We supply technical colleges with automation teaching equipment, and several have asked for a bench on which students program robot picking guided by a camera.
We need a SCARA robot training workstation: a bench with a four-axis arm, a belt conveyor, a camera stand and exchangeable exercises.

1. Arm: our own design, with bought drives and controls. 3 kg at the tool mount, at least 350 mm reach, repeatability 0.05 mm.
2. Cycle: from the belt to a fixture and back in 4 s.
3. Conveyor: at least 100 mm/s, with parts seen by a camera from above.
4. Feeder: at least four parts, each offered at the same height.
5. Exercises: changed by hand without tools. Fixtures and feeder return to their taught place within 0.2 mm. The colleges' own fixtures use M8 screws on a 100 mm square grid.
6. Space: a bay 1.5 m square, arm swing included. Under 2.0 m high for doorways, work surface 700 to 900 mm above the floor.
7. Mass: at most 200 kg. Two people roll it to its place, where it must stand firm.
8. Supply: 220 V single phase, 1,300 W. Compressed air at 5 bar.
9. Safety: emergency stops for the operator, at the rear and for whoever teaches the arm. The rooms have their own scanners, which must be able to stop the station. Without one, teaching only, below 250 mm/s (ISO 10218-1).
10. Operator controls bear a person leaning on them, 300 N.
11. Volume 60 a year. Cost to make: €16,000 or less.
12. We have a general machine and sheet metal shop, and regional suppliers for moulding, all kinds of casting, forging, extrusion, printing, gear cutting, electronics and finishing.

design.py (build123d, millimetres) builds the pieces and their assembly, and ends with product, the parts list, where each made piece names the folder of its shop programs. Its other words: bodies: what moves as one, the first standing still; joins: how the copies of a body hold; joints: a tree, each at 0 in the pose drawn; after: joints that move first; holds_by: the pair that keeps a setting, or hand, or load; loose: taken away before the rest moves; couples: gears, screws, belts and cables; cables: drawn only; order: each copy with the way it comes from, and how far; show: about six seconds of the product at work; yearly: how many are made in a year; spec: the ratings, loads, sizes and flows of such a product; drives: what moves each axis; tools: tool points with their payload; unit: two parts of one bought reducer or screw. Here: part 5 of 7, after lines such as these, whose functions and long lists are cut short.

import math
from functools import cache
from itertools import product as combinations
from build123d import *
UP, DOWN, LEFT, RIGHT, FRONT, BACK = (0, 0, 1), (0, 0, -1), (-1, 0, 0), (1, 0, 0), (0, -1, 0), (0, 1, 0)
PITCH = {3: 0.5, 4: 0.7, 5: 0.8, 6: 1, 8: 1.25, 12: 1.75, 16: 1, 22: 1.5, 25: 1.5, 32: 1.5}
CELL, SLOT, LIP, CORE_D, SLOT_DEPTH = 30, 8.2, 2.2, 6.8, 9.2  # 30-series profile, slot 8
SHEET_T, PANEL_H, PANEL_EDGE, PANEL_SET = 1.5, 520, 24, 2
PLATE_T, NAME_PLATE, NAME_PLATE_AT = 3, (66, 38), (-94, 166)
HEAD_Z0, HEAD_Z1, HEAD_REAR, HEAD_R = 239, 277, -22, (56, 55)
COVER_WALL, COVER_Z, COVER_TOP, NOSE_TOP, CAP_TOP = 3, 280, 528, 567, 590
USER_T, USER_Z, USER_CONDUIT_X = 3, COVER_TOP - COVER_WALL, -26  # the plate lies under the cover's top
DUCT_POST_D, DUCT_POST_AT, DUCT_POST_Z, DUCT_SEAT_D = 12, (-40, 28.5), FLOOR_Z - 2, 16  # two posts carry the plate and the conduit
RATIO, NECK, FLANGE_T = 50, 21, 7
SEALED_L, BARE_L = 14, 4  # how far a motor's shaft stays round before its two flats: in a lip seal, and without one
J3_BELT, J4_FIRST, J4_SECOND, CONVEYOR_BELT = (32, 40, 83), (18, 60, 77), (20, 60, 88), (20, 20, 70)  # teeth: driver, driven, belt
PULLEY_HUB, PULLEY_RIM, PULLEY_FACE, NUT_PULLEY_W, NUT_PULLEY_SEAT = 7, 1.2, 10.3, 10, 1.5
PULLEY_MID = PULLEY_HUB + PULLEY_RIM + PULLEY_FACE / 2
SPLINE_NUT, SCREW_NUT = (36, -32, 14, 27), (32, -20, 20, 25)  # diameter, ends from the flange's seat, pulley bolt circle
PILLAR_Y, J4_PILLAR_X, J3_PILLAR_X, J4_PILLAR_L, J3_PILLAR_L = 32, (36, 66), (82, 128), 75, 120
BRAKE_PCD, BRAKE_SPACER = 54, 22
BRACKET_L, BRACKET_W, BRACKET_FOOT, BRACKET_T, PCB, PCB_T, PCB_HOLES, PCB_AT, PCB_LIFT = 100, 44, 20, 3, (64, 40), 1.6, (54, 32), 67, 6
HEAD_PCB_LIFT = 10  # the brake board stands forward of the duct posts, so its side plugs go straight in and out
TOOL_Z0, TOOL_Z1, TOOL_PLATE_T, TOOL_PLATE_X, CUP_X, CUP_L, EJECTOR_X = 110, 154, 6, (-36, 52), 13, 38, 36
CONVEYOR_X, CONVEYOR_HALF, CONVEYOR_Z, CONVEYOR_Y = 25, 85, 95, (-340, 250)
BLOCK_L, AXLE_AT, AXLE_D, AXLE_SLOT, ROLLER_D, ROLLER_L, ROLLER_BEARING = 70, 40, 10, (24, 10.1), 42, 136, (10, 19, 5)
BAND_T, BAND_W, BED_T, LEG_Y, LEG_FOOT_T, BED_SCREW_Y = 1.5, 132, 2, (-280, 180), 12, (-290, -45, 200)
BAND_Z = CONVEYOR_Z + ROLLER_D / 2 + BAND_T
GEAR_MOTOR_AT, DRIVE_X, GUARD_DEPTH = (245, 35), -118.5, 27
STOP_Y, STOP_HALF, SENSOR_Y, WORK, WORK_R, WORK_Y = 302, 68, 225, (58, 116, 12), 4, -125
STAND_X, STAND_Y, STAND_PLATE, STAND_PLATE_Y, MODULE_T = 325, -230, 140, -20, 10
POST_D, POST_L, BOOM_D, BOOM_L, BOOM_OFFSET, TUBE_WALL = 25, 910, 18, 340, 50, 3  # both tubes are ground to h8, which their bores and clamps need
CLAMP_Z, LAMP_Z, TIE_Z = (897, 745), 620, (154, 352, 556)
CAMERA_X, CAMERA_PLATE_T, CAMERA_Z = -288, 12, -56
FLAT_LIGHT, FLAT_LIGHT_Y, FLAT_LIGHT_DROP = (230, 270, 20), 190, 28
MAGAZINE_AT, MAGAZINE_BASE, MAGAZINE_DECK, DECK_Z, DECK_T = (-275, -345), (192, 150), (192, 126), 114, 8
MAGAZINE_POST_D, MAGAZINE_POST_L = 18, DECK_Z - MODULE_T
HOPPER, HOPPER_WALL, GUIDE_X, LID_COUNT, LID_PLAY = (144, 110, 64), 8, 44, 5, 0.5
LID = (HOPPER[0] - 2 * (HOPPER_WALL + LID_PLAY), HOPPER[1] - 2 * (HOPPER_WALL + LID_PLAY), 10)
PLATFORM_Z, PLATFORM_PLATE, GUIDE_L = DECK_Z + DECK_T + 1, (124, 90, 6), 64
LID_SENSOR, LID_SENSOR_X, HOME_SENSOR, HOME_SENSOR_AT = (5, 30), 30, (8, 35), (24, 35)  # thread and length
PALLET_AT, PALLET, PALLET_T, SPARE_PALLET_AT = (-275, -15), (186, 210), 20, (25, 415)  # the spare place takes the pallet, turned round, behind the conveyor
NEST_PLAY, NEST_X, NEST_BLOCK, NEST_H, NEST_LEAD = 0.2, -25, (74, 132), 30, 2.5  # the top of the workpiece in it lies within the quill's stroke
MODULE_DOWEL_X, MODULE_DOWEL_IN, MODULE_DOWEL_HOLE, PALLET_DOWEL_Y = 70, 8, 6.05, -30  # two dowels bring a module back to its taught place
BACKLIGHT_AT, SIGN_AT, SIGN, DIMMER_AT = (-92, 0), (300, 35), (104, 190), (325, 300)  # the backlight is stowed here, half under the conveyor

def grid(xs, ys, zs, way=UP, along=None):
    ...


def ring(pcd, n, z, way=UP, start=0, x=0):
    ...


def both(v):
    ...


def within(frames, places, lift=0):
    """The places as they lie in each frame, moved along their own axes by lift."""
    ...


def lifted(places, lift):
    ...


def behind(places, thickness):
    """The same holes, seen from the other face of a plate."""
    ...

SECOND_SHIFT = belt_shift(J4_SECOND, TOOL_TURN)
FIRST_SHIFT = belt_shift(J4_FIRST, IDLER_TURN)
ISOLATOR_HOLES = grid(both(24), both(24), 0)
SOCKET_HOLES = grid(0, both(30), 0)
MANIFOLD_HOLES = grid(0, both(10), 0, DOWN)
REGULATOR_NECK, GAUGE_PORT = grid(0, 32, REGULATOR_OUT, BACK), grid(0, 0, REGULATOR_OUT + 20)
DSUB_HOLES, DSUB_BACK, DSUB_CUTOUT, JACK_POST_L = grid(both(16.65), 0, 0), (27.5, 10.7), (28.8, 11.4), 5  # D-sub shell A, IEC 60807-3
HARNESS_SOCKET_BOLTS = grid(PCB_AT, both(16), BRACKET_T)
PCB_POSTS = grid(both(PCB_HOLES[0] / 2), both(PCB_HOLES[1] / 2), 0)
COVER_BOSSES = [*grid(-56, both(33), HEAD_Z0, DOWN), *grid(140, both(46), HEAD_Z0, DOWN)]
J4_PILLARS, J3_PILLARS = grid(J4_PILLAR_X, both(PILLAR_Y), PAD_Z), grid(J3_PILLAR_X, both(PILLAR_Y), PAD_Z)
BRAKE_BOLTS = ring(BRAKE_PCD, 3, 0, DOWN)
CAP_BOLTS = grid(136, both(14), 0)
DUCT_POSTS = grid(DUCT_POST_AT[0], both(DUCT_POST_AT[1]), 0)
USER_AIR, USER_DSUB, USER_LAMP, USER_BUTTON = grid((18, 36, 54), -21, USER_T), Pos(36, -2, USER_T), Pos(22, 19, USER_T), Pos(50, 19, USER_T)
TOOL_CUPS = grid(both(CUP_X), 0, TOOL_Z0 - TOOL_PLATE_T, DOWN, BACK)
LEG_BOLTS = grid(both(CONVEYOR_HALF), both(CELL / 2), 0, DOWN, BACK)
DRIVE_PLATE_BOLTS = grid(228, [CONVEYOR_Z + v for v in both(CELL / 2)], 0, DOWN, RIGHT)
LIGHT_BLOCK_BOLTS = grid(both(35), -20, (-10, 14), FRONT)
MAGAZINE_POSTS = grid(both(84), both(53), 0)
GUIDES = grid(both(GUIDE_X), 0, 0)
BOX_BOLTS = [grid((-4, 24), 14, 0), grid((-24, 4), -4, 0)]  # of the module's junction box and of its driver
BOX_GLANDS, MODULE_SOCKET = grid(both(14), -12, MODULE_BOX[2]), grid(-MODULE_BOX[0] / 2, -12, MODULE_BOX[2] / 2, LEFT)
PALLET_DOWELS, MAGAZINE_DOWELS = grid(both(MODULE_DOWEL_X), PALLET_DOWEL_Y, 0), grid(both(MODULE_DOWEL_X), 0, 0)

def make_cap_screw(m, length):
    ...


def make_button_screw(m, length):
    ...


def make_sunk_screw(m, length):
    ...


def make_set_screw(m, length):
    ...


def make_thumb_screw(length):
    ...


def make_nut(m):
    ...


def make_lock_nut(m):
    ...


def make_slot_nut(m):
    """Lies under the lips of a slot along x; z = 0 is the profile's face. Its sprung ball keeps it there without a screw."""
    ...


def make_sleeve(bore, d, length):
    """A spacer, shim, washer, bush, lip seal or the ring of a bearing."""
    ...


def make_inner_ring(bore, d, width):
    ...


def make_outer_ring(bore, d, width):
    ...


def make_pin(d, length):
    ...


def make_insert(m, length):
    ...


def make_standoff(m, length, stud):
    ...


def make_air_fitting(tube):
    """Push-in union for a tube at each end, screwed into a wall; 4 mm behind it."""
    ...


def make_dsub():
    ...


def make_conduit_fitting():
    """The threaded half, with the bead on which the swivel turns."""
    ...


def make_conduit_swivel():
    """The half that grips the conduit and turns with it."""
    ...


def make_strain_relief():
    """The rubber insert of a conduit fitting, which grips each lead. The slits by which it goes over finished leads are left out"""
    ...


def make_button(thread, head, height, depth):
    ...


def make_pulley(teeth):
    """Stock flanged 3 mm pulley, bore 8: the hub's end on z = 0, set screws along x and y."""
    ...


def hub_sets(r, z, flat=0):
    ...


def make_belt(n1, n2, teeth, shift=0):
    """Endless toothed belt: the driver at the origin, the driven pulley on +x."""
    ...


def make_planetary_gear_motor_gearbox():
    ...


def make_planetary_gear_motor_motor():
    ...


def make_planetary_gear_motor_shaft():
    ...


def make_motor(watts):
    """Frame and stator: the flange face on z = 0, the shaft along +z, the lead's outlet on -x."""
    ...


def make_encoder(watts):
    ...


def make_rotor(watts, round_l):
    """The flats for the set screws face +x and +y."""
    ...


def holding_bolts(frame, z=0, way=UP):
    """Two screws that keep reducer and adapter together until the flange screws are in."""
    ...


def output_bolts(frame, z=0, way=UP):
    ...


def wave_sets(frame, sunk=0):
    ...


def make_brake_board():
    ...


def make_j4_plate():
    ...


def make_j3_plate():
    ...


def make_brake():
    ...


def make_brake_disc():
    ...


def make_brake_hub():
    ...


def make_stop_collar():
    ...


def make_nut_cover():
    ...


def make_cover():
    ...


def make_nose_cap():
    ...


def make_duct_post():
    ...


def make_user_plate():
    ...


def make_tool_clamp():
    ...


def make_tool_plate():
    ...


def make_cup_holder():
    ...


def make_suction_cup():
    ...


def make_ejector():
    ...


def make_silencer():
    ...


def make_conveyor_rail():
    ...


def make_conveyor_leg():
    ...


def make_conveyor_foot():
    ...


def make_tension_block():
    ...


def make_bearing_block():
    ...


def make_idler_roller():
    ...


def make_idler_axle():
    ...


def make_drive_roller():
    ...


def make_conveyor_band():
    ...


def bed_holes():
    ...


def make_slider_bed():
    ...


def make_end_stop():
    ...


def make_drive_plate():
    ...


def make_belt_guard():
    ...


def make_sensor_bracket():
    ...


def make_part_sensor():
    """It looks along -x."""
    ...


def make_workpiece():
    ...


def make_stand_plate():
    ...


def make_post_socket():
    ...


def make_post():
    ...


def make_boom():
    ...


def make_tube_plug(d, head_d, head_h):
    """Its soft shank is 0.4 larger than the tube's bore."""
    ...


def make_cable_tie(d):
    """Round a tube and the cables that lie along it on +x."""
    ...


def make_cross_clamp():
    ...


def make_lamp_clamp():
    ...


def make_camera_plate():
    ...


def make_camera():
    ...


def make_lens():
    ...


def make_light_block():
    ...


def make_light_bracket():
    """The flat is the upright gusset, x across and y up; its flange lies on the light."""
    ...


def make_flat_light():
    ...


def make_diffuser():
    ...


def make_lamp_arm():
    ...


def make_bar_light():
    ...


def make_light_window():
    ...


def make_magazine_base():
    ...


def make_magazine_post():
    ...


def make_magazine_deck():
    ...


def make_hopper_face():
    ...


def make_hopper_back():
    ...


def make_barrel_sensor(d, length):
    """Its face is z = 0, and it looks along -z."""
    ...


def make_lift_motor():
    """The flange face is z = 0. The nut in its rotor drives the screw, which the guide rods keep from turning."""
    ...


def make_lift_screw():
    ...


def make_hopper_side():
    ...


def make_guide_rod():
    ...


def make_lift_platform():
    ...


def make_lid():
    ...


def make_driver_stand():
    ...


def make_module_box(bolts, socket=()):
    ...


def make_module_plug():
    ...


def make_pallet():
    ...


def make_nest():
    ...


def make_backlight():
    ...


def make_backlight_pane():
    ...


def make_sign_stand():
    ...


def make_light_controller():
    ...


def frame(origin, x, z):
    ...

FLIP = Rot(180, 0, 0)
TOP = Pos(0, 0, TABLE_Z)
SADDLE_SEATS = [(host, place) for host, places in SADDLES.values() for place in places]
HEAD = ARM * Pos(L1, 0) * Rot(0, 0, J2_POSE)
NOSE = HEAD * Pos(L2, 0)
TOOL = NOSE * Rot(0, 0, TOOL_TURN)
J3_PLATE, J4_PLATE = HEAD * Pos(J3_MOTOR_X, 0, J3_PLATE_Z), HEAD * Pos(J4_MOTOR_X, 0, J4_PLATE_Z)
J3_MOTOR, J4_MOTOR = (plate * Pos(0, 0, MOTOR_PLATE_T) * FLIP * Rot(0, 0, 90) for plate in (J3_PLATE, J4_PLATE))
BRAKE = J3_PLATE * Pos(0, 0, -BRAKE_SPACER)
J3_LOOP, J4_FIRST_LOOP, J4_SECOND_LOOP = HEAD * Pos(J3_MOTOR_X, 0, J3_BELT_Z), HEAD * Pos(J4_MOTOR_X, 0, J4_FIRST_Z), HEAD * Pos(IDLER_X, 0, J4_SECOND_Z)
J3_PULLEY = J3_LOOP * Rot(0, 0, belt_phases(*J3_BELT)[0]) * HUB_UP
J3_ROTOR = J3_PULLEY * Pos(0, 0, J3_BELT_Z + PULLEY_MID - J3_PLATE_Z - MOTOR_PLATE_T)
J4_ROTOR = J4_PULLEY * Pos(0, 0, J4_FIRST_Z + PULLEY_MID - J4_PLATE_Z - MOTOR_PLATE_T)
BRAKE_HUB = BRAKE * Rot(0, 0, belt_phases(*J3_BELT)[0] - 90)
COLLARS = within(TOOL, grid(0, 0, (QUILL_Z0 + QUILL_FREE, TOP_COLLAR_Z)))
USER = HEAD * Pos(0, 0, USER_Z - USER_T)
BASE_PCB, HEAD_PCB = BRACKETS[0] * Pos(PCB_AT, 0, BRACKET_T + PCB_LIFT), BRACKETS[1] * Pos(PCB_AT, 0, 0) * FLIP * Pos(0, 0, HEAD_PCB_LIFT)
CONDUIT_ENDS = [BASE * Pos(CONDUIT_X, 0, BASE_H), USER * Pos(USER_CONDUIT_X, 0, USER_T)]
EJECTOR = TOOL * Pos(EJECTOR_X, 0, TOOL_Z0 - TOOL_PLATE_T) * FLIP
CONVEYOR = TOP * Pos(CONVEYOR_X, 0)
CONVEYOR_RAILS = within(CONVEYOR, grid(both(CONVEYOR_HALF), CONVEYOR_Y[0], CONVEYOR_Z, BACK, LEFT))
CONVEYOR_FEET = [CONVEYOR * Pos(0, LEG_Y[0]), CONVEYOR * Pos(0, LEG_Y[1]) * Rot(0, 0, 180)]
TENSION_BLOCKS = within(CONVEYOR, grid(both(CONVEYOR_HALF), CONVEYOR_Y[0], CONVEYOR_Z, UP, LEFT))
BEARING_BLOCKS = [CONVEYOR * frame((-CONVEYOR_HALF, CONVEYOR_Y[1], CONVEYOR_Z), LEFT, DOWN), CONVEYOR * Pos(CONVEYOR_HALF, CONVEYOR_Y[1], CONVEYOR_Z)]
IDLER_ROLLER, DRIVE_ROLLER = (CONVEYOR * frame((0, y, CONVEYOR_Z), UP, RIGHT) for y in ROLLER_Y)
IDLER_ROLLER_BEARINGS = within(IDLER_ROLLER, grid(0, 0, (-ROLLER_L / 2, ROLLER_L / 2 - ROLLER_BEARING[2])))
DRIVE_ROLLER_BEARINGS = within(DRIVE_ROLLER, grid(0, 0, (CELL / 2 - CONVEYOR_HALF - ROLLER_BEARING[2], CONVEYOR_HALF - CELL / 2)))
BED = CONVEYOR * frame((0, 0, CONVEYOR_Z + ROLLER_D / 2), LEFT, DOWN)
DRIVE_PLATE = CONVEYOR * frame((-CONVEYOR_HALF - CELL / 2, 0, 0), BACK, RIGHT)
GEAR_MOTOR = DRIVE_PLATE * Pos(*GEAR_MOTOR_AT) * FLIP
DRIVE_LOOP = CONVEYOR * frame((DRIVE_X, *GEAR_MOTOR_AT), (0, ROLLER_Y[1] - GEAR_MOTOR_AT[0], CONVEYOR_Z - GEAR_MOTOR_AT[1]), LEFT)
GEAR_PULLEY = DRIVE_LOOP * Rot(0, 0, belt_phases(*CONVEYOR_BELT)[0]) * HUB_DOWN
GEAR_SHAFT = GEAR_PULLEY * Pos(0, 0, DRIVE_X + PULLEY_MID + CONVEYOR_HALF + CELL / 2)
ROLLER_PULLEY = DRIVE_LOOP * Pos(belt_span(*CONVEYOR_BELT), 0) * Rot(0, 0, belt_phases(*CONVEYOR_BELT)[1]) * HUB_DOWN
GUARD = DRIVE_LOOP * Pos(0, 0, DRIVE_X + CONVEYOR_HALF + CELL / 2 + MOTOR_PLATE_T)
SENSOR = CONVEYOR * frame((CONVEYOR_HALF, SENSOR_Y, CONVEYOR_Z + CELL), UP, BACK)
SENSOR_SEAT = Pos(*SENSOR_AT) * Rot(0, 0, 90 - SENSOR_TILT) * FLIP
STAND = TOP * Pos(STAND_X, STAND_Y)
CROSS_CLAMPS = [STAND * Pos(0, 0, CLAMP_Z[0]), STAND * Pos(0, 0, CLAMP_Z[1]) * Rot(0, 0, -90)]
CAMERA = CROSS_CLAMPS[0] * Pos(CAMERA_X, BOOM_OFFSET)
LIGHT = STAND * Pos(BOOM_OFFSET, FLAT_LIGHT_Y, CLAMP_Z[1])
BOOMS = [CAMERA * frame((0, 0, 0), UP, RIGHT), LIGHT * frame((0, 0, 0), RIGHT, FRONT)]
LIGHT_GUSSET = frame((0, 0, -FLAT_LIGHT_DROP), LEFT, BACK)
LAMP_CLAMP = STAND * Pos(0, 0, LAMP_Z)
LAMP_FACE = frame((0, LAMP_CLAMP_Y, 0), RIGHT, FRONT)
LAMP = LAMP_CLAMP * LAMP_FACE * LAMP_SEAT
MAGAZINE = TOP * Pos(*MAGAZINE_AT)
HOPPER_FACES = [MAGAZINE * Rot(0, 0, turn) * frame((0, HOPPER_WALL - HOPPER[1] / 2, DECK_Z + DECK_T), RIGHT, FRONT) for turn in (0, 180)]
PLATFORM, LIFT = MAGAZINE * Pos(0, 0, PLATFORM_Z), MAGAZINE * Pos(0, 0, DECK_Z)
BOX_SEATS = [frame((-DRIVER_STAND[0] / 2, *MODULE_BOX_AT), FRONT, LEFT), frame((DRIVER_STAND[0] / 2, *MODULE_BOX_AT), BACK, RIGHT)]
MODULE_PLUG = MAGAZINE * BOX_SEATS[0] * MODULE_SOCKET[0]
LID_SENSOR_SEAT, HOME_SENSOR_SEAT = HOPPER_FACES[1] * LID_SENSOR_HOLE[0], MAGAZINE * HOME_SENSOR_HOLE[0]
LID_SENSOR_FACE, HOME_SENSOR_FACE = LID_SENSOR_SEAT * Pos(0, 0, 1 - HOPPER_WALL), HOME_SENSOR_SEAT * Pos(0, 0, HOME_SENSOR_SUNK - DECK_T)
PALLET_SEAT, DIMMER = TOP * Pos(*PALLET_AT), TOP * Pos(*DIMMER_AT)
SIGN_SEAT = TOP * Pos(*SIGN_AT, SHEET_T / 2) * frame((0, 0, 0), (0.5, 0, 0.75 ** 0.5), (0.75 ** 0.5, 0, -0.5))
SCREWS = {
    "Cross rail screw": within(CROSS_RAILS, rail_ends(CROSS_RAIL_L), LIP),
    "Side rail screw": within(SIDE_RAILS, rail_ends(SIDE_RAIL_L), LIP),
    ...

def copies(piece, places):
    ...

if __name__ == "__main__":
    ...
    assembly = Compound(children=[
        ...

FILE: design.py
        *copies(make_set_screw(3, 4), SCREWS["J4 pulley screw"]),  # J4 pulley screw
        J3_PULLEY * make_pulley(J3_BELT[0]),  # J3 pulley-1
        *copies(make_set_screw(3, 4), SCREWS["J3 pulley screw"]),  # J3 pulley screw
        J4_FIRST_LOOP * make_belt(*J4_FIRST, FIRST_SHIFT),  # J4 first belt-1
        J4_SECOND_LOOP * make_belt(*J4_SECOND, SECOND_SHIFT),  # J4 second belt-1
        J3_LOOP * make_belt(*J3_BELT),  # J3 belt-1
        *copies(make_standoff(4, J4_PILLAR_L, 8), within(HEAD, J4_PILLARS)),  # J4 pillar
        J4_PLATE * make_j4_plate(),  # J4 plate-1
        *copies(make_cap_screw(4, 10), SCREWS["J4 plate screw"]),  # J4 plate screw
        J4_MOTOR * make_motor(100),  # J4 motor-1
        J4_MOTOR * make_encoder(100),  # J4 encoder-1
        J4_ROTOR * make_rotor(100, BARE_L),  # J4 rotor-1
        *copies(make_cap_screw(4, 10), SCREWS["J4 motor screw"]),  # J4 motor screw
        *copies(make_standoff(4, J3_PILLAR_L, 8), within(HEAD, J3_PILLARS)),  # J3 pillar
        J3_PLATE * make_j3_plate(),  # J3 plate-1
        *copies(make_cap_screw(4, 10), SCREWS["J3 plate screw"]),  # J3 plate screw
        J3_MOTOR * make_motor(100),  # J3 motor-1
        J3_MOTOR * make_encoder(100),  # J3 encoder-1
        J3_ROTOR * make_rotor(100, BARE_L),  # J3 rotor-1
        *copies(make_cap_screw(4, 10), SCREWS["J3 motor screw"]),  # J3 motor screw
        BRAKE * make_brake(),  # Brake-1
        BRAKE_HUB * make_brake_disc(),  # Brake disc-1
        BRAKE_HUB * make_brake_hub(),  # Brake hub-1
        *copies(make_set_screw(3, 3), SCREWS["Brake hub screw"]),  # Brake hub screw
        *copies(make_sleeve(4.3, 7, BRAKE_SPACER), within(BRAKE, behind(BRAKE_BOLTS, 0))),  # Brake spacer
        *copies(make_cap_screw(4, 30), SCREWS["Brake screw"]),  # Brake screw
        *copies(make_stop_collar(), COLLARS),  # Stop collar
        *copies(make_cap_screw(3, 12), SCREWS["Collar screw"]),  # Collar screw
        NOSE * Pos(0, 0, HEAD_Z0) * make_nut_cover(),  # Nut cover-1
        *copies(make_cap_screw(3, 12), SCREWS["Nut cover screw"]),  # Nut cover screw
        *copies(make_button_screw(4, 10), SCREWS["Head bracket screw"]),  # Head bracket screw
        HEAD_PCB * make_brake_board(),  # Brake board-1
        *copies(make_standoff(3, HEAD_PCB_LIFT, 4), within(HEAD_PCB, PCB_POSTS, -HEAD_PCB_LIFT)),  # Head standoff
        *copies(make_button_screw(3, 5), SCREWS["Head board screw"]),  # Head board screw
        HEAD * make_cover(),  # Cover-1
        *copies(make_insert(4, 8), within(HEAD, COVER_BOSSES, HEAD_Z0 - HEAD_Z1)),  # Cover insert
        *copies(make_cap_screw(4, 20), SCREWS["Cover screw"]),  # Cover screw
        *copies(make_insert(3, 5), within(HEAD, CAP_BOLTS, NOSE_TOP)),  # Top insert
        HEAD * make_nose_cap(),  # Nose cap-1
        *copies(make_cap_screw(3, 10), SCREWS["Nose cap screw"]),  # Nose cap screw
        USER * make_user_plate(),  # User plate-1
        *copies(make_button_screw(3, 6), SCREWS["User plate screw"]),  # User plate screw
        *copies(make_duct_post(), within(HEAD, DUCT_POSTS, DUCT_POST_Z)),  # Duct post
        *copies(make_sunk_screw(5, 16), SCREWS["Duct post foot screw"]),  # Duct post foot screw
        *copies(make_button_screw(5, 12), SCREWS["Duct post screw"]),  # Duct post screw
        *copies(make_air_fitting(4), within(USER, USER_AIR)),  # Head air fitting
        *copies(make_lock_nut(8), behind(within(USER, USER_AIR), USER_T)),  # Head air nut
        USER * USER_DSUB * make_dsub(),  # Head socket-1
        *copies(make_standoff(3, JACK_POST_L, 5), SCREWS["Head socket screw"]),  # Head socket screw
        CONDUIT_ENDS[1] * make_conduit_fitting(),  # Head conduit fitting-1
        CONDUIT_ENDS[1] * make_conduit_swivel(),  # Head swivel-1
        CONDUIT_ENDS[1] * make_strain_relief(),  # Head strain relief-1
        USER * Pos(USER_CONDUIT_X, 0, -4) * make_lock_nut(32),  # Conduit nut-1
        USER * USER_LAMP * make_button(12, 12, 10, 20),  # Run lamp-1
        USER * USER_BUTTON * make_button(12, 11, 8, 20),  # Brake button-1
        *copies(make_lock_nut(12), within(USER, behind([USER_LAMP, USER_BUTTON], USER_T))),  # Lamp nut
        TOOL * make_tool_clamp(),  # Tool clamp-1
        *copies(make_cap_screw(4, 20), SCREWS["Tool clamp screw"]),  # Tool clamp screw
        *copies(make_set_screw(4, 12), SCREWS["Tool set screw"]),  # Tool set screw
        TOOL * make_tool_plate(),  # Tool plate-1
        *copies(make_cap_screw(4, 12), SCREWS["Tool plate screw"]),  # Tool plate screw
        *copies(make_cup_holder(), within(TOOL, TOOL_CUPS)),  # Cup holder
        *copies(make_suction_cup(), within(TOOL, TOOL_CUPS, CUP_L)),  # Suction cup
        EJECTOR * make_ejector(),  # Ejector-1
        EJECTOR * make_silencer(),  # Silencer-1
        *copies(make_cap_screw(3, 25), SCREWS["Ejector screw"]),  # Ejector screw
        *copies(make_conveyor_rail(), CONVEYOR_RAILS),  # Conveyor rail
        *copies(make_conveyor_foot(), CONVEYOR_FEET),  # Conveyor foot
        *copies(make_conveyor_leg(), within(CONVEYOR_FEET, grid(both(CONVEYOR_HALF), 0, LEG_FOOT_T))),  # Conveyor leg
        *copies(make_cap_screw(6, 65), SCREWS["Leg screw"]),  # Leg screw
        *copies(make_slot_nut(6), within(CONVEYOR_FEET, LEG_BOLTS, CELL - CONVEYOR_Z)),  # Leg nut
        *copies(make_thumb_screw(20), SCREWS["Conveyor knob"]),  # Conveyor knob
        *copies(make_tension_block(), TENSION_BLOCKS),  # Tension block
        *copies(make_bearing_block(), BEARING_BLOCKS),  # Bearing block
        *copies(make_cap_screw(8, 80), SCREWS["Block screw"]),  # Block screw
        *copies(make_button_screw(4, 35), SCREWS["Tension screw"]),  # Tension screw
        IDLER_ROLLER * make_idler_roller(),  # Idler roller-1
        IDLER_ROLLER * make_idler_axle(),  # Idler axle-1
        *copies(make_inner_ring(*ROLLER_BEARING), IDLER_ROLLER_BEARINGS),  # Roller bearing inner
        *copies(make_outer_ring(*ROLLER_BEARING), IDLER_ROLLER_BEARINGS),  # Roller bearing outer
        ROLLER_PULLEY * Pos(0, 0, DRIVE_X + PULLEY_MID) * FLIP * make_drive_roller(),  # Drive roller-1
        *copies(make_inner_ring(*ROLLER_BEARING), DRIVE_ROLLER_BEARINGS),  # Drive bearing inner
        *copies(make_outer_ring(*ROLLER_BEARING), DRIVE_ROLLER_BEARINGS),  # Drive bearing outer
        CONVEYOR * frame((0, 0, CONVEYOR_Z), BACK, RIGHT) * make_conveyor_band(),  # Conveyor belt-1
        BED * make_slider_bed(),  # Slider bed-1
        *copies(make_button_screw(4, 40), SCREWS["Bed screw"]),  # Bed screw
        *copies(make_nut(4), within(BED, behind(bed_holes(), BED_T))),  # Bed nut
        CONVEYOR * make_end_stop(),  # End stop-1
        *copies(make_button_screw(4, 12), SCREWS["End stop screw"]),  # End stop screw
        DRIVE_PLATE * make_drive_plate(),  # Drive plate-1
        *copies(make_button_screw(6, 12), SCREWS["Drive plate screw"]),  # Drive plate screw
        *copies(make_slot_nut(6), within(DRIVE_PLATE, DRIVE_PLATE_BOLTS)),  # Drive plate nut
        GEAR_MOTOR * make_planetary_gear_motor_gearbox(),  # Gearbox-1
        GEAR_MOTOR * make_planetary_gear_motor_motor(),  # Gear motor-1
        GEAR_SHAFT * make_planetary_gear_motor_shaft(),  # Gear motor shaft-1
        *copies(make_button_screw(3, 8), SCREWS["Gear motor screw"]),  # Gear motor screw
        GEAR_PULLEY * make_pulley(CONVEYOR_BELT[0]),  # Gear pulley-1
        *copies(make_set_screw(3, 4), SCREWS["Gear pulley screw"]),  # Gear pulley screw
        ROLLER_PULLEY * make_pulley(CONVEYOR_BELT[1]),  # Roller pulley-1
        *copies(make_set_screw(3, 4), SCREWS["Roller pulley screw"]),  # Roller pulley screw
        DRIVE_LOOP * make_belt(*CONVEYOR_BELT),  # Drive belt-1
        GUARD * make_belt_guard(),  # Belt guard-1
        *copies(make_button_screw(3, 30), SCREWS["Guard screw"]),  # Guard screw
        SENSOR * make_sensor_bracket(),  # Sensor bracket-1
        *copies(make_button_screw(6, 10), SCREWS["Sensor bracket screw"]),  # Sensor bracket screw
        *copies(make_slot_nut(6), lifted(SCREWS["Sensor bracket screw"], -BRACKET_T)),  # Sensor nut
        SENSOR * SENSOR_SEAT * make_part_sensor(),  # Part sensor-1
        *copies(make_cap_screw(3, 16), SCREWS["Sensor screw"]),  # Sensor screw
        CONVEYOR * Pos(0, WORK_Y, BAND_Z) * make_workpiece(),  # Workpiece-1
        STAND * make_stand_plate(),  # Stand plate-1
        *copies(make_thumb_screw(20), SCREWS["Stand knob"]),  # Stand knob
        STAND * Pos(0, 0, MODULE_T) * make_post_socket(),  # Post socket-1
        *copies(make_sunk_screw(6, 25), SCREWS["Socket screw"]),  # Socket screw
        *copies(make_set_screw(8, 16), SCREWS["Socket set screw"]),  # Socket set screw
        STAND * Pos(0, 0, MODULE_T) * make_post(),  # Post-1
        *copies(make_boom(), BOOMS),  # Boom
        BOOMS[1] * Pos(0, 0, BOOM_L) * make_tube_plug(BOOM_D, BOOM_D + 6, 14),  # Boom plug-1
        *copies(make_tube_plug(BOOM_D, BOOM_D, 2), within(BOOMS[0], grid(0, 0, BOOM_L) + grid(0, 0, 0, DOWN))),  # Boom cap
        STAND * Pos(0, 0, MODULE_T + POST_L) * make_tube_plug(POST_D, POST_D, 2),  # Post cap-1
        *copies(make_cable_tie(POST_D), within(STAND, grid(0, 0, TIE_Z, UP, BACK))),  # Cable tie
        BOOMS[0] * Pos(0, 0, 72) * make_cable_tie(BOOM_D),  # Boom tie-1
        *copies(make_cross_clamp(), CROSS_CLAMPS),  # Cross clamp
        LAMP_CLAMP * make_lamp_clamp(),  # Lamp clamp-1
        *copies(make_cap_screw(5, 30), SCREWS["Post pinch screw"]),  # Post pinch screw
        *copies(make_cap_screw(5, 30), SCREWS["Boom pinch screw"]),  # Boom pinch screw
        CAMERA * make_camera_plate(),  # Camera plate-1
        *copies(make_set_screw(6, 16), SCREWS["Boom set screw"]),  # Boom set screw
        CAMERA * make_camera(),  # Camera-1
        CAMERA * Pos(-14.5, 0, CAMERA_Z - 21) * make_lens(),  # Lens-1
        *copies(make_cap_screw(3, 16), SCREWS["Camera screw"]),  # Camera screw
        LIGHT * make_light_block(),  # Light block-1
        LIGHT * LIGHT_GUSSET * make_light_bracket(),  # Light bracket-1
        *copies(make_cap_screw(4, 25), SCREWS["Light block screw"]),  # Light block screw
        *copies(make_nut(4), within(LIGHT, behind(LIGHT_BLOCK_BOLTS, 20 + PLATE_T))),  # Light block nut
        LIGHT * Pos(0, 0, -FLAT_LIGHT_DROP) * make_flat_light(),  # Flat light-1
        LIGHT * Pos(0, 0, -FLAT_LIGHT_DROP) * make_diffuser(),  # Diffuser-1
        *copies(make_button_screw(4, 10), SCREWS["Flat light screw"]),  # Flat light screw
        LAMP_CLAMP * LAMP_FACE * make_lamp_arm(),  # Lamp arm-1
        *copies(make_cap_screw(5, 12), SCREWS["Lamp arm screw"]),  # Lamp arm screw
        LAMP * make_bar_light(),  # Bar light-1
        LAMP * make_light_window(),  # Bar light window-1
        *copies(make_cap_screw(4, 10), SCREWS["Bar light screw"]),  # Bar light screw
        DIMMER * make_light_controller(),  # Light controller-1
        *copies(make_button_screw(8, 12), SCREWS["Light controller screw"]),  # Light controller screw
        MAGAZINE * make_magazine_base(),  # Magazine base-1
        *copies(make_pin(6, 16), within(MAGAZINE, MAGAZINE_DOWELS, MODULE_DOWEL_IN - 16)),  # Magazine dowel
        *copies(make_magazine_post(), within(MAGAZINE, MAGAZINE_POSTS, MODULE_T)),  # Magazine post
        MAGAZINE * make_magazine_deck(),  # Magazine deck-1
        *copies(make_thumb_screw(20), SCREWS["Magazine knob"]),  # Magazine knob
        *copies(make_sunk_screw(6, 20), SCREWS["Magazine foot screw"]),  # Magazine foot screw
        *copies(make_sunk_screw(6, 20), SCREWS["Deck screw"]),  # Deck screw
        HOPPER_FACES[0] * make_hopper_face(),  # Hopper face-1
        HOPPER_FACES[1] * make_hopper_back(),  # Hopper back-1
        *copies(make_hopper_side(), within(MAGAZINE, grid(both((HOPPER[0] - HOPPER_WALL) / 2), 0, DECK_Z + DECK_T))),  # Hopper side
        *copies(make_sunk_screw(3, 16), SCREWS["Hopper screw"]),  # Hopper screw
        *copies(make_cap_screw(4, 16), SCREWS["Hopper foot screw"]),  # Hopper foot screw
        LIFT * make_lift_motor(),  # Lift motor-1
        PLATFORM * make_lift_screw(),  # Lift screw-1
        *copies(make_sunk_screw(3, 12), SCREWS["Lift motor screw"]),  # Lift motor screw

        LID_SENSOR_FACE * make_barrel_sensor(*LID_SENSOR),  # Lid sensor-1
        LID_SENSOR_SEAT * make_lock_nut(LID_SENSOR[0]),  # Lid sensor nut-1
        HOME_SENSOR_FACE * make_barrel_sensor(*HOME_SENSOR),  # Home sensor-1
        HOME_SENSOR_SEAT * make_lock_nut(HOME_SENSOR[0]),  # Home sensor nut-1
        MAGAZINE * MAGAZINE_POSTS[0] * Pos(0, 0, 60) * Rot(0, 0, -90) * make_cable_tie(MAGAZINE_POST_D),  # Magazine tie-1
        *copies(make_sleeve(6.04, 10.04, 12), within(MAGAZINE, GUIDES, DECK_Z + DECK_T - 12)),  # Guide bush
        PLATFORM * make_lift_platform(),  # Lift platform-1
        *copies(make_sunk_screw(4, 16), SCREWS["Platform screw"]),  # Platform screw
        *copies(make_guide_rod(), within(PLATFORM, GUIDES)),  # Guide rod
        *copies(make_sunk_screw(3, 12), SCREWS["Guide rod screw"]),  # Guide rod screw
        *copies(make_lid(), within(PLATFORM, grid(0, 0, [PLATFORM_PLATE[2] + LID[2] * k for k in range(LID_COUNT)]))),  # Lid
        MAGAZINE * make_driver_stand(),  # Driver stand-1
        *copies(make_sunk_screw(5, 20), SCREWS["Driver stand screw"]),  # Driver stand screw
        MAGAZINE * BOX_SEATS[0] * make_module_box(BOX_BOLTS[0], MODULE_SOCKET),  # Junction box-1
        MAGAZINE * BOX_SEATS[1] * make_module_box(BOX_BOLTS[1]),  # Lift driver-1
        *copies(make_cap_screw(3, 30), SCREWS["Module box screw"]),  # Module box screw
        MODULE_PLUG * make_module_plug(),  # Module plug-1
        PALLET_SEAT * make_pallet(),  # Pallet-1
        *copies(make_pin(6, 16), within(PALLET_SEAT, PALLET_DOWELS, MODULE_DOWEL_IN - 16)),  # Pallet dowel
        PALLET_SEAT * Pos(NEST_X, 0, PALLET_T) * make_nest(),  # Nest-1
        *copies(make_sunk_screw(6, 35), SCREWS["Nest screw"]),  # Nest screw
        *copies(make_thumb_screw(30), SCREWS["Pallet knob"]),  # Pallet knob
        *copies(make_thumb_screw(8), SCREWS["Pallet stop"]),  # Pallet stop
        TOP * Pos(*BACKLIGHT_AT) * make_backlight(),  # Backlight-1
        TOP * Pos(*BACKLIGHT_AT) * make_backlight_pane(),  # Backlight pane-1
        SIGN_SEAT * make_sign_stand(),  # Sign stand-1
    ])

# ---- The product

ALU, BENT_ALU, PROFILE, CAST, SHEET, PRINT = "aluminium 6061-T6", "aluminium 5052-H32", "aluminium 6063-T6", "aluminium A356", "steel DC01", "PA12"
SILVER, BLACK, WHITE = "aluminium", "black anodised aluminium", "#e8e6e0 paint"
MOTOR_200 = "AC servo motor 200 W, 220 V 1.6 A, 0.64 N m, 60 flange, shaft with two flats, absolute encoder"
MOTOR_100 = "AC servo motor 100 W, 220 V 1.1 A, 0.32 N m, 40 flange, shaft with two flats, absolute encoder"
REDUCER_20 = "strain wave reducer, cup unit 20 with crossed roller bearing, 50 to 1, 25 N m"
REDUCER_17 = "strain wave reducer, cup unit 17 with crossed roller bearing, 50 to 1, 16 N m"
SCREW_SPLINE = "ball screw and spline set 16 x 16, hollow shaft, two rotary nuts"
BRAKE_NAME = "spring-applied brake 0.5 N m, 24 V 6 W"
GEAR_MOTOR_NAME = "planetary gear motor 36 mm, 24 V, 60 rpm, 3 N m, encoder"
STOP_NAME = "emergency stop button 22 mm, 40 mm head, twist release, 2 NC"
SLOT_NUT = "T-slot nut with sprung ball for 30 profile, slot 8, M6"
CASTOR = "levelling castor, 63 x 25 wheel and screw-down pad, stem M12 x 25, 250 kg"
HINGE = "butt hinge 60 x 40 x 1.2, steel, 3 screws a leaf, 10 kg a pair"
CAM_LOCK = "cam lock 19 x 16, straight cam 35, keyed alike"
SMALL_GLAND = "cable gland M16 x 1.5, cable 5 to 10 mm, nylon"
ISOLATOR_NAME = "rotary mains isolator, 2 pole, 230 V 25 A"
REGULATOR_NAME = "air filter-regulator G1/4 with gauge and shut-off valve, 10 bar"
CUP = "bellows suction cup 15 mm on a holder with side port, M5"
EJECTOR_NAME = "vacuum ejector with blow-off port, vacuum switch 24 V and silencer, 5 bar"
LIFT_ACTUATOR = "stepper linear actuator NEMA 17, 24 V 1.5 A, 0.4 N m, non-captive lead screw Tr8 x 2, its end tapped M4"
WIRING_DUCT = "slotted wiring duct 40 x 60 with snap-on cover, PVC, cut to length"
CONDUIT_FITTING = "swivel conduit fitting M32 x 1.5 for corrugated conduit 34, with a split multi-hole cable grip"
JACK_POST = "D-sub jack post M3 x 5"
FLANGED_BEARING = "flanged ball bearing F698, 8 x 19 x 6"
FLAT_LIGHT_NAME = "flat dome light 230 x 270, LED, 24 V 24 W"
BAR_LIGHT = "bar light, red LED, 24 V 5 W"
BACKLIGHT = "round backlight 170, LED, 24 V 10 W"
HERE = [Location()]
EARTHED = ("frame",) * 6 + ("outer arm", "outer arm", "door", "frame")
HINGED = ("frame",) * 6 + ("door",) * 6


def made(folder, material, finish, **more):
    return {"folder": folder, "material": material, "finish": finish, **more}


def bought(name, material, finish, grams, threads=None, **more):
    return {"bought": name, "material": material, "finish": finish, "grams": grams, **({"threads": threads} if threads else {}), **more}


def at(place, x=0, y=0, z=0):
    return [round(v, 3) for v in (place * Pos(x, y, z)).position]


def way(place, direction=UP):
    return [round(v, 5) for v in (place * Pos(direction)).position - place.position]


def female(m, places, depth, pitch=None):
    return [{"male": False, "d": m, "pitch": pitch or PITCH[m], "from": at(p), "to": at(p, z=-depth)} for p in places]


def male(m, places, length, pitch=None):
    return [{**thread, "male": True} for thread in female(m, places, length, pitch)]


# Each piece: how many, the body that carries them, and what it is
PIECES = {
    # Bench
    "Upright": (4, "frame", made("upright", PROFILE, SILVER)),
    "Cross rail": (4, "frame", made("cross_rail", PROFILE, SILVER)),
    "Side rail": (4, "frame", made("side_rail", PROFILE, SILVER)),
    "Cross rail screw": (16, "frame", {"bought": "ISO7380 M8x20"}),
    "Side rail screw": (16, "frame", {"bought": "ISO7380 M8x20"}),
    "Castor plate": (4, "frame", made("castor_plate", "mild steel S235", "zinc steel")),
    "Castor plate screw": (16, "frame", {"bought": "ISO10642 M8x25"}),
    "Castor": (4, "frame", bought(CASTOR, "zinc steel", "zinc steel", 450, male(12, lifted(HERE, 25), 25))),
    "Castor wheel": (4, "frame", bought(CASTOR, "PA6", "black plastic", 80)),
    "Castor foot": (4, "frame", bought(CASTOR, "zinc steel", "zinc steel", 160)),
    "Table": (1, "frame", made("table", ALU, SILVER)),
    "Table corner screw": (4, "frame", {"bought": "ISO10642 M8x30", "finish": "stainless steel"}),
    "Table screw": (8, "frame", {"bought": "ISO4762 M6x16", "finish": "stainless steel"}),
    "Table nut": (8, "frame", bought(SLOT_NUT, "mild steel", "zinc steel", 7, female(6, lifted(HERE, -0.8), 5.9))),
    "Table grommet": (1, "frame", bought("membrane grommet for a 40 hole", "rubber", "black rubber", 10)),
    "Module grommet": (1, "frame", bought("membrane grommet for a 40 hole, one lead", "rubber", "black rubber", 10)),
    "Upright strip": (12, "frame", bought("slot cover strip, slot 8, PVC, cut to length", "PVC", "black plastic", 15, flexible=True)),
    "Cross strip": (8, "frame", bought("slot cover strip, slot 8, PVC, cut to length", "PVC", "black plastic", 20, flexible=True)),
    "Side strip": (4, "frame", bought("slot cover strip, slot 8, PVC, cut to length", "PVC", "black plastic", 23, flexible=True)),
    "Service panel": (1, "frame", made("service_panel", SHEET, WHITE)),
    "Air box": (1, "frame", made("air_box", SHEET, WHITE)),
    "Switch box": (1, "frame", made("switch_box", SHEET, WHITE)),
    "Operator panel": (1, "frame", made("operator_panel", SHEET, WHITE)),
    "Rear panel": (1, "frame", made("rear_panel", SHEET, WHITE)),
    "Pendant holder": (1, "frame", made("pendant_holder", SHEET, WHITE)),
    "Teach pendant": (1, "frame", bought("teach pendant with emergency stop, mode key and three-position enabling switch, 24 V 6 W, 5 m cable", "ABS", "dark grey plastic", 950)),
    "Panel screw": (8, "frame", {"bought": "ISO7380 M6x10"}),
    "Panel shim": (8, "frame", bought("slotted shim for M6, 18 x 18 x 1", "stainless steel", "stainless steel", 1.9)),
    "Panel nut": (8, "frame", bought(SLOT_NUT, "mild steel", "zinc steel", 7, female(6, lifted(HERE, -0.8), 5.9))),
    "Side panel": (1, "frame", made("side_panel", SHEET, WHITE)),
    "Door panel": (1, "frame", made("door_panel", SHEET, WHITE)),
    "Desk stiffener": (2, "frame", made("desk_stiffener", SHEET, WHITE)),
    "Door": (1, "door", made("door", SHEET, WHITE)),
    "Hinge leaf": (2, "frame", bought(HINGE, "steel", "zinc steel", 16.9)),
    "Door leaf": (2, "door", bought(HINGE, "steel", "zinc steel", 12.6)),
    "Hinge screw": (12, HINGED, {"bought": "ISO10642 M3x8"}),
    "Hinge nut": (12, HINGED, {"bought": "ISO4032 M3"}),
    "Door lock": (1, "door", bought(CAM_LOCK, "zinc alloy", "chrome", 17.6, male(19, HERE, 16, 1))),
    "Lock plug": (1, "lock plug", bought(CAM_LOCK, "zinc alloy", "chrome", 22.5)),
    "Lock nut": (1, "door", bought(CAM_LOCK, "steel", "zinc steel", 3.2, female(19, lifted(HERE, -SHEET_T), 3, 1))),
    "Door catch": (1, "frame", made("door_catch", ALU, SILVER)),
    "Catch screw": (2, "frame", {"bought": "ISO7380 M4x12", "finish": "stainless steel"}),
    "Cord gland": (2, "frame", bought(SMALL_GLAND, "PA6", "black plastic", 7, male(16, HERE, 8, 1.5))),
    "Hose gland": (1, "frame", bought(SMALL_GLAND, "PA6", "black plastic", 7, male(16, HERE, 8, 1.5))),
    "Cord gland nut": (3, "frame", bought("lock nut M16 x 1.5", "PA6", "black plastic", 1, female(16, lifted(HERE, 4), 4, 1.5))),
    "Side screw": (12, "frame", {"bought": "ISO7380 M6x10", "finish": "stainless steel"}),
    "Side nut": (12, "frame", bought(SLOT_NUT, "mild steel", "zinc steel", 7, female(6, lifted(HERE, -0.8), 5.9))),
    "Side grommet": (1, "frame", bought("rubber brush grommet for an 80 hole", "rubber", "black rubber", 14)),  # its bristles are left out
    "Panel rail screw": (12, "frame", {"bought": "ISO7380 M6x10", "finish": "stainless steel"}),
    "Panel rail nut": (12, "frame", bought(SLOT_NUT, "mild steel", "zinc steel", 7, female(6, lifted(HERE, -0.8), 5.9))),
    "Entry clamp": (2, "frame", bought("half of a split strain relief block, with rubber inserts for cables of 2 to 17 mm", "PA6", "black plastic", 35)),
    "Entry screw": (2, "frame", {"bought": "ISO4762 M5x40", "finish": "stainless steel"}),
    "Entry nut": (2, "frame", {"bought": "ISO4032 M5"}),
    "Isolator": (1, "frame", bought(ISOLATOR_NAME, "PC", "#b8a040 plastic", 130, female(4, behind(ISOLATOR_HOLES, 0), 7.5))),
    "Isolator knob": (1, "frame", bought(ISOLATOR_NAME, "PC", "#8a2020 plastic", 25)),
    "Mains socket": (1, "frame", bought("mains socket, 86 type, 250 V 10 A", "PC", "white plastic", 80, female(4, behind(SOCKET_HOLES, 0), 7.5))),
    "Switch screw": (6, "frame", {"bought": "ISO7380 M4x8"}),
    "Regulator": (1, "frame", bought(REGULATOR_NAME, "aluminium", "light grey paint", 420, male(24, REGULATOR_NECK, 10, 1.5) + female(10, GAUGE_PORT, 8, 1))),
    "Regulator knob": (1, "frame", bought(REGULATOR_NAME, "acetal", "black plastic", 40, female(24, REGULATOR_NECK, 10, 1.5))),
    "Gauge": (1, "frame", bought(REGULATOR_NAME, "steel", "chrome", 35, male(10, GAUGE_PORT, 7, 1))),
    "Regulator screw": (2, "frame", {"bought": "ISO4762 M4x8"}),
    "Regulator nut": (2, "frame", {"bought": "ISO4032 M4"}),
    "Air manifold": (1, "frame", bought("push-in air manifold, one inlet and two outlets for 6 mm tube", "aluminium", "aluminium", 55, female(4, MANIFOLD_HOLES, 7.5))),
    "Manifold screw": (2, "frame", {"bought": "ISO7380 M4x8"}),
    "Air grommet": (2, "frame", bought("rubber grommet for a 40 hole in sheet", "rubber", "black rubber", 4)),
    "Touch screen": (1, "frame", bought("touch screen 7 inch, Ethernet, 24 V 8 W", "ABS", "dark grey plastic", 600)),
    "Screen screw": (4, "frame", {"bought": "ISO4762 M3x8"}),
    "Start button": (1, "frame", bought("push button 22 mm, 1 NO, 24 V", "PA6", "green plastic", 35, male(22, HERE, 12, 1))),
    "Reset button": (1, "frame", bought("push button 22 mm, 1 NO, 24 V", "PA6", "blue plastic", 35, male(22, HERE, 12, 1))),
    "Network socket": (1, "frame", bought("feed-through socket RJ45 for a 22 mm hole", "PA6", "black plastic", 16, male(22, HERE, 12, 1))),
    "USB socket": (1, "frame", bought("feed-through socket USB A for a 22 mm hole", "PA6", "black plastic", 16, male(22, HERE, 12, 1))),
    "Monitor socket": (1, "frame", bought("feed-through socket HDMI for a 22 mm hole", "PA6", "black plastic", 16, male(22, HERE, 12, 1))),
    "Guard socket": (1, "frame", bought("panel socket, 8 poles, for a 22 mm hole, 24 V 2 A", "PA6", "yellow plastic", 16, male(22, HERE, 12, 1))),
    "Button nut": (6, "frame", bought("lock nut M22 x 1", "PA6", "black plastic", 4, female(22, lifted(HERE, 4), 4, 1))),
    "Emergency stop": (2, "frame", bought(STOP_NAME, "pa6", "black plastic", 14, male(22, lifted(HERE, -0.5), 12.5, 1.5))),
    "Stop head": (2, "frame", bought(STOP_NAME, "pa6", "red plastic", 14)),
    "Stop nut": (2, "frame", bought(STOP_NAME, "pa6", "grey plastic", 4, female(22, lifted(HERE, -2), 6, 1.5))),
    "Stop contacts": (2, "frame", bought(STOP_NAME, "pa6", "grey plastic", 28)),
    "Shelf": (1, "frame", made("shelf", BENT_ALU, WHITE)),
    "Shelf screw": (4, "frame", {"bought": "ISO7380 M6x10"}),
    "Shelf nut": (4, "frame", bought(SLOT_NUT, "mild steel", "zinc steel", 7, female(6, lifted(HERE, -0.8), 5.9))),
    "Robot controller": (1, "frame", bought("SCARA controller with four servo drives, belt encoder input, safe stop 1, safe speed and zone limits, 220 V 1000 W", "steel", "dark grey paint", 7500)),
    "Vision computer": (1, "frame", bought("fanless vision computer, 24 V 60 W", "aluminium", "black paint", 2300)),
    "Electrical board": (1, "frame", made("electrical_board", BENT_ALU, SILVER)),
    "Control screw": (11, "frame", {"bought": "ISO7380 M5x12"}),
    "Control nut": (11, "frame", {"bought": "ISO4032 M5"}),
    "DIN rail": (1, "frame", bought("DIN rail 35 x 7.5, 520 long", "steel", "zinc steel", 175)),
    "Cord clamp": (1, "frame", bought("P-clip 9 x 12 for M5", "steel", "zinc steel", 4)),
    "DIN screw": (4, "frame", {"bought": "ISO7380 M5x12"}),
    "DIN nut": (4, "frame", {"bought": "ISO4032 M5"}),
    "Breaker": (1, "frame", bought("residual-current circuit breaker with overcurrent trip, 2 pole, 230 V C10 A, 30 mA", "PA6", "white plastic", 200)),
    "Power supply": (1, "frame", bought("DIN power supply 230 V to 24 V 10 A, 240 W", "PA6", "aluminium", 750)),
    "Fuse module": (1, "frame", bought("electronic fuse module, 24 V, five channels set from 1 to 4 A", "PA6", "grey plastic", 150)),
    "Safety relay": (1, "frame", bought("configurable safety relay with two-channel stop, guard, mode and enabling inputs, monitored reset, instant and delayed contacts, 24 V", "PA6", "yellow plastic", 280)),
    "PLC": (1, "frame", bought("PLC with 16 inputs and 16 outputs in two separately fed groups, 24 V 6 W", "PA6", "dark grey plastic", 420)),
    "Network switch": (1, "frame", bought("Ethernet switch, 5 ports, 24 V 3 W", "PA6", "black paint", 250)),
    "Conveyor driver": (1, "frame", bought("DC motor driver 24 V 5 A, with encoder input and buffered encoder output", "PA6", "black plastic", 140)),
    "Terminal row": (1, "frame", bought("row of terminals, live, neutral and seven earth terminals bonded by the rail, 500 V 24 A", "PA6", "grey plastic", 150)),
    "Wiring duct": (1, "frame", bought(WIRING_DUCT, "PVC", "grey plastic", 85)),
    "Duct cover": (1, "frame", bought(WIRING_DUCT, "PVC", "grey plastic", 42)),
    "Duct screw": (2, "frame", {"bought": "ISO7380 M5x12"}),
    "Duct nut": (2, "frame", {"bought": "ISO4032 M5"}),
    "Cable tray": (1, "frame", bought("cable tray 80 x 25, PVC, cut to length", "PVC", "grey plastic", 240)),
    "Tray screw": (3, "frame", {"bought": "ISO7380 M5x12"}),
    "Tray nut": (3, "frame", {"bought": "ISO4032 M5"}),
    "Cable saddle": (len(SADDLE_SEATS), "frame", bought("self-adhesive cable saddle for bundles to 24 mm", "PA6", "white plastic", 3.5)),
    "Blow-off valve": (1, "frame", bought("solenoid valve 2/2, normally closed, M5, 24 V 2 W", "aluminium", "black paint", 55)),
    "Blow-off screw": (2, "frame", {"bought": "ISO4762 M3x25"}),
    "Blow-off nut": (2, "frame", {"bought": "ISO4032 M3"}),
    "Earth screw": (10, EARTHED, {"bought": "ISO7380 M5x10", "finish": "stainless steel"}),
    "Earth lug": (10, EARTHED, bought("bare ring terminal 4 mm2, M5", "copper, tinned", "tin", 1.5)),
    "Earth washer": (10, EARTHED, bought("toothed lock washer DIN 6797 A, M5", "spring steel", "zinc steel", 0.3)),
    "Earth nut": (9, EARTHED, {"bought": "ISO4032 M5"}),
    # Riser and base
    "Riser foot": (1, "frame", made("riser_foot", ALU, SILVER)),
    "Riser post": (4, "frame", made("riser_post", ALU, BLACK)),
    "Riser top": (1, "frame", made("riser_top", ALU, BLACK)),
    "Riser foot screw": (4, "frame", {"bought": "ISO10642 M8x25"}),
    "Riser top screw": (4, "frame", {"bought": "ISO10642 M8x25"}),
    "Riser bolt": (4, "frame", {"bought": "ISO4762 M8x25"}),
    "Vacuum valve": (1, "frame", bought("solenoid valve 3/2, M5, 24 V 2 W", "aluminium", "black paint", 55)),
    "Vacuum valve screw": (2, "frame", {"bought": "ISO4762 M3x20"}),
    "Dowel": (2, "frame", {"bought": "ISO2338 6x16"}),
    "Base": (1, "frame", made("base", CAST, WHITE)),
    "Base bolt": (4, "frame", {"bought": "ISO4762 M8x20", "finish": "stainless steel"}),
    "J1 motor": (1, "frame", bought(MOTOR_200, "aluminium and steel", "black paint", 640)),
    "J1 encoder": (1, "frame", bought(MOTOR_200, "PA6-GF30", "dark grey plastic", 110)),
    "J1 rotor": (1, "J1 rotor", bought(MOTOR_200, "steel", "steel", 170)),
    "J1 motor screw": (4, "frame", {"bought": "ISO4762 M4x16"}),
    "J1 adapter": (1, "frame", made("j1_adapter", ALU, SILVER)),
    "J1 shaft seal": (1, "frame", bought("shaft seal 14 x 24 x 6, NBR", "rubber NBR", "black rubber", 3)),
    "J1 O-ring": (1, "frame", bought("O-ring 70 x 1.5, NBR", "rubber NBR", "black rubber", 0.5)),
    "J1 bearing ring": (1, "frame", bought(REDUCER_20, "bearing steel", "steel", 400, female(3, holding_bolts(20, -NECK), FLANGE_T))),
    "J1 circular spline": (1, "frame", bought(REDUCER_20, "cast iron", "grey steel", 120)),
    "J1 flexspline": (1, "inner arm", bought(REDUCER_20, "alloy steel", "steel", 360, female(6, output_bolts(20), 10))),
    "J1 wave generator": (1, "J1 rotor", bought(REDUCER_20, "bearing steel", "steel", 100, female(4, wave_sets(20), 6))),
    "J1 wave screw": (2, "J1 rotor", {"bought": "ISO4026 M4x6"}),
    "J1 output screw": (8, "inner arm", {"bought": "ISO4762 M6x20"}),
    "J1 flange screw": (8, "frame", {"bought": "ISO4762 M5x35"}),
    "J1 holding screw": (2, "frame", {"bought": "ISO4762 M3x20"}),
    "J1 clock pin": (1, "frame", {"bought": "ISO2338 4x10"}),
    "J1 stop screw": (1, "frame", {"bought": "ISO4762 M8x12"}),
    "Shoulder buffer": (1, "frame", bought("stop sleeve for an M8 screw's head, 17 x 10, polyurethane", "TPU", "grey rubber", 1.2)),
    "Motor plug": (8, ("frame",) * 2 + ("outer arm",) * 6, bought("keyed latching plug for a servo motor's power or encoder lead, 250 V 5 A", "PA6", "black plastic", 2)),
    "Connector plate": (1, "frame", made("connector_plate", SHEET, WHITE)),
    "Connector plate screw": (6, "frame", {"bought": "ISO7380 M4x10"}),
    "Name plate": (1, "frame", made("name_plate", BENT_ALU, SILVER)),
    "Name plate screw": (4, "frame", {"bought": "ISO7380 M3x5"}),
    "Gland": (1, "frame", bought("cable gland M32 x 1.5, cable 11 to 21 mm, nylon", "PA6", "black plastic", 32, male(32, HERE, 10))),
    "Gland nut": (1, "frame", bought("lock nut M32 x 1.5", "PA6", "black plastic", 4, female(32, lifted(HERE, 4), 4, 1.5))),
    "Base air fitting": (3, "frame", bought("push-in bulkhead union M8 x 0.75, tubes 6 and 4 mm", "brass", "nickel", 9, male(8, HERE, 12, 0.75))),
    "Base air nut": (3, "frame", bought("lock nut M8 x 0.75", "brass", "nickel", 2, female(8, lifted(HERE, 4), 4, 0.75))),
    "Base socket": (1, "frame", bought("D-sub socket, 15 pins, 3 A", "steel", "nickel", 9)),
    "Base socket screw": (2, "frame", bought(JACK_POST, "brass", "nickel", 1, male(3, HERE, 5) + female(3, lifted(HERE, JACK_POST_L), 4))),
    "Base conduit fitting": (1, "frame", bought(CONDUIT_FITTING, "PA6", "black plastic", 16, male(32, HERE, 10))),
    "Base swivel": (1, "base swivel", bought(CONDUIT_FITTING, "PA6", "black plastic", 14)),
    "Base strain relief": (1, "frame", bought(CONDUIT_FITTING, "rubber NBR", "black rubber", 7)),
    "User plug": (1, "frame", bought("D-sub plug with hood, 15 pins, 3 A", "ABS", "grey plastic", 18)),
    "User plug screw": (2, "frame", {"bought": "ISO4762 M3x6"}),
    "Harness socket": (1, "frame", bought("surface socket housing with a 16-way power insert, 250 V 9 A, and a shielded 26-way signal insert", "PA6", "grey plastic", 55, female(3, lifted(HARNESS_SOCKET_BOLTS, -BRACKET_T), 8))),
    "Harness socket screw": (2, "frame", {"bought": "ISO7380 M3x8"}),
    "Harness plug": (1, "frame", bought("keyed latching power plug, 16 ways at 4.2 pitch, 250 V 9 A", "PA6", "black plastic", 14)),
    "Signal plug": (1, "frame", bought("keyed latching shielded signal plug, 26 ways at 2.5 pitch, 50 V 2 A", "PA6", "grey plastic", 18)),
    "Harness bracket": (2, ("frame", "outer arm"), made("harness_bracket", "galvanised steel DX51D", "zinc steel")),
    "Base bracket screw": (2, "frame", {"bought": "ISO7380 M4x10"}),
    "Base bracket nut": (2, "frame", {"bought": "ISO4032 M4"}),
    "Battery board": (1, "frame", made("battery_board", "FR4", "green")),
    "Base standoff": (4, "frame", bought("hexagon standoff M3 x 6, male-female", "brass", "nickel", 1, male(3, HERE, 4) + female(3, lifted(HERE, PCB_LIFT), 5))),
    "Base board screw": (4, "frame", {"bought": "ISO7380 M3x5"}),
    # Inner arm
    "Inner arm": (1, "inner arm", made("inner_arm", CAST, "silver paint")),
    "Arm cap": (2, "inner arm", made("arm_cap", BENT_ALU, SILVER)),
    "Arm cap screw": (6, "inner arm", {"bought": "ISO10642 M3x8", "finish": "stainless steel"}),
    # Outer arm
    "Chassis": (1, "outer arm", made("chassis", CAST, WHITE)),
    "J2 motor": (1, "outer arm", bought(MOTOR_100, "aluminium and steel", "black paint", 320)),
    "J2 encoder": (1, "outer arm", bought(MOTOR_100, "PA6-GF30", "dark grey plastic", 60)),
    "J2 rotor": (1, "J2 rotor", bought(MOTOR_100, "steel", "steel", 70)),
    "J2 motor screw": (2, "outer arm", {"bought": "ISO4762 M4x12"}),
    "J2 adapter": (1, "outer arm", made("j2_adapter", ALU, SILVER)),
    "J2 shaft seal": (1, "outer arm", bought("shaft seal 8 x 16 x 6, NBR", "rubber NBR", "black rubber", 3)),
    "J2 O-ring": (1, "outer arm", bought("O-ring 60 x 1.5, NBR", "rubber NBR", "black rubber", 0.5)),
    "J2 bearing ring": (1, "outer arm", bought(REDUCER_17, "bearing steel", "steel", 290, female(3, holding_bolts(17, -NECK), FLANGE_T))),
    "J2 circular spline": (1, "outer arm", bought(REDUCER_17, "cast iron", "grey steel", 80)),
    "J2 flexspline": (1, "inner arm", bought(REDUCER_17, "alloy steel", "steel", 250, female(5, output_bolts(17), 10))),
    "J2 wave generator": (1, "J2 rotor", bought(REDUCER_17, "bearing steel", "steel", 60, female(4, wave_sets(17), 5))),
    "J2 wave screw": (2, "J2 rotor", {"bought": "ISO4026 M4x5"}),
    "J2 output screw": (6, "inner arm", {"bought": "ISO4762 M5x20"}),
    "J2 flange screw": (6, "outer arm", {"bought": "ISO4762 M4x35"}),
    "J2 holding screw": (2, "outer arm", {"bought": "ISO4762 M3x25"}),
    "J2 clock pin": (1, "outer arm", {"bought": "ISO2338 4x10"}),
    "Elbow buffer": (1, "outer arm", bought("stop sleeve 6 x 13 x 10, polyurethane", "TPU", "black rubber", 1.3)),
    "Buffer screw": (1, "outer arm", {"bought": "ISO7380 M6x20"}),
    "Spline nut ring": (1, "outer arm", bought(SCREW_SPLINE, "bearing steel", "steel", 130)),
    "Spline nut": (1, "spline nut", bought(SCREW_SPLINE, "bearing steel", "steel", 220, female(3, ring(SPLINE_NUT[3], 6, SPLINE_NUT[2]), 9))),
    "Screw nut ring": (1, "outer arm", bought(SCREW_SPLINE, "bearing steel", "steel", 130)),
    "Screw nut": (1, "screw nut", bought(SCREW_SPLINE, "bearing steel", "steel", 230, female(3, ring(SCREW_NUT[3], 6, SCREW_NUT[1], DOWN), 9))),
    "Quill": (1, "quill", bought(SCREW_SPLINE, "bearing steel", "steel", 330)),
    "Spline ring screw": (6, "outer arm", {"bought": "ISO4762 M4x16"}),
    "Screw ring screw": (6, "outer arm", {"bought": "ISO4762 M4x16"}),
    "Spline pulley": (1, "spline nut", made("spline_pulley", ALU, SILVER)),
    "Spline pulley screw": (6, "spline nut", {"bought": "ISO4762 M3x16"}),
    "Screw pulley": (1, "screw nut", made("screw_pulley", ALU, SILVER)),
    "Screw pulley screw": (6, "screw nut", {"bought": "ISO4762 M3x16"}),
    "Nut housing": (1, "outer arm", made("nut_housing", ALU, SILVER)),
    "Housing screw": (4, "outer arm", {"bought": "ISO4762 M4x16"}),
    "Idler housing": (1, "outer arm", made("idler_housing", ALU, SILVER)),
    "Idler screw": (2, "outer arm", {"bought": "ISO4762 M4x16"}),
    "Idler shaft": (1, "idler", made("idler_shaft", "stainless steel 303", "stainless steel")),
    "Idler bearing inner": (2, "idler", bought(FLANGED_BEARING, "bearing steel", "steel", 2.5)),
    "Idler bearing outer": (2, "outer arm", bought(FLANGED_BEARING, "bearing steel", "steel", 6)),
    "Idler shim": (1, "idler", bought("shim ring 8 x 11 x 1", "steel", "steel", 0.4)),
    "Idler pinion": (1, "idler", bought("timing pulley 3 mm, 20 teeth, 9 mm belt, bore 8", "aluminium 6061", "aluminium", 10, female(3, hub_sets(8, PULLEY_HUB / 2), 4))),
    "Idler pinion screw": (2, "idler", {"bought": "ISO4026 M3x4"}),
    "Idler wheel": (1, "idler", bought("timing pulley 3 mm, 60 teeth, 9 mm belt, bore 8", "aluminium 6061", "aluminium", 85, female(3, hub_sets(8, PULLEY_HUB / 2), 4))),
    "Idler wheel screw": (2, "idler", {"bought": "ISO4026 M3x4"}),
    "J4 pulley": (1, "J4 rotor", bought("timing pulley 3 mm, 18 teeth, 9 mm belt, bore 8", "aluminium 6061", "aluminium", 8, female(3, hub_sets(8, PULLEY_HUB / 2), 4))),
    "J4 pulley screw": (2, "J4 rotor", {"bought": "ISO4026 M3x4"}),
    "J3 pulley": (1, "J3 rotor", bought("timing pulley 3 mm, 32 teeth, 9 mm belt, bore 8", "aluminium 6061", "aluminium", 24, female(3, hub_sets(8, PULLEY_HUB / 2), 4))),
    "J3 pulley screw": (2, "J3 rotor", {"bought": "ISO4026 M3x4"}),
    "J4 first belt": (1, "outer arm", bought("timing belt 3GT, 9 wide, endless, 231 long", "rubber", "black rubber", 5, flexible=True)),
    "J4 second belt": (1, "outer arm", bought("timing belt 3GT, 9 wide, endless, 264 long", "rubber", "black rubber", 5, flexible=True)),
    "J3 belt": (1, "outer arm", bought("timing belt 3GT, 9 wide, endless, 249 long", "rubber", "black rubber", 5, flexible=True)),
    "J4 pillar": (4, "outer arm", bought("hexagon standoff M4 x 75, male-female", "steel", "zinc steel", 24, male(4, HERE, 8) + female(4, lifted(HERE, J4_PILLAR_L), 10))),
    "J4 plate": (1, "outer arm", made("j4_plate", "mild steel S235", "zinc steel")),
    "J4 plate screw": (4, "outer arm", {"bought": "ISO4762 M4x10"}),
    "J4 motor": (1, "outer arm", bought(MOTOR_100, "aluminium and steel", "black paint", 320)),
    "J4 encoder": (1, "outer arm", bought(MOTOR_100, "PA6-GF30", "dark grey plastic", 60)),
    "J4 rotor": (1, "J4 rotor", bought(MOTOR_100, "steel", "steel", 70)),
    "J4 motor screw": (2, "outer arm", {"bought": "ISO4762 M4x10"}),
    "J3 pillar": (4, "outer arm", bought("hexagon standoff M4 x 120, male-female", "steel", "zinc steel", 39, male(4, HERE, 8) + female(4, lifted(HERE, J3_PILLAR_L), 10))),
    "J3 plate": (1, "outer arm", made("j3_plate", "mild steel S235", "zinc steel")),
    "J3 plate screw": (4, "outer arm", {"bought": "ISO4762 M4x10"}),
    "J3 motor": (1, "outer arm", bought(MOTOR_100, "aluminium and steel", "black paint", 320)),
    "J3 encoder": (1, "outer arm", bought(MOTOR_100, "PA6-GF30", "dark grey plastic", 60)),
    "J3 rotor": (1, "J3 rotor", bought(MOTOR_100, "steel", "steel", 70)),
    "J3 motor screw": (2, "outer arm", {"bought": "ISO4762 M4x10"}),
    "Brake": (1, "outer arm", bought(BRAKE_NAME, "steel", "zinc steel", 190)),
    "Brake disc": (1, "J3 rotor", bought(BRAKE_NAME, "friction lining", "black", 9)),
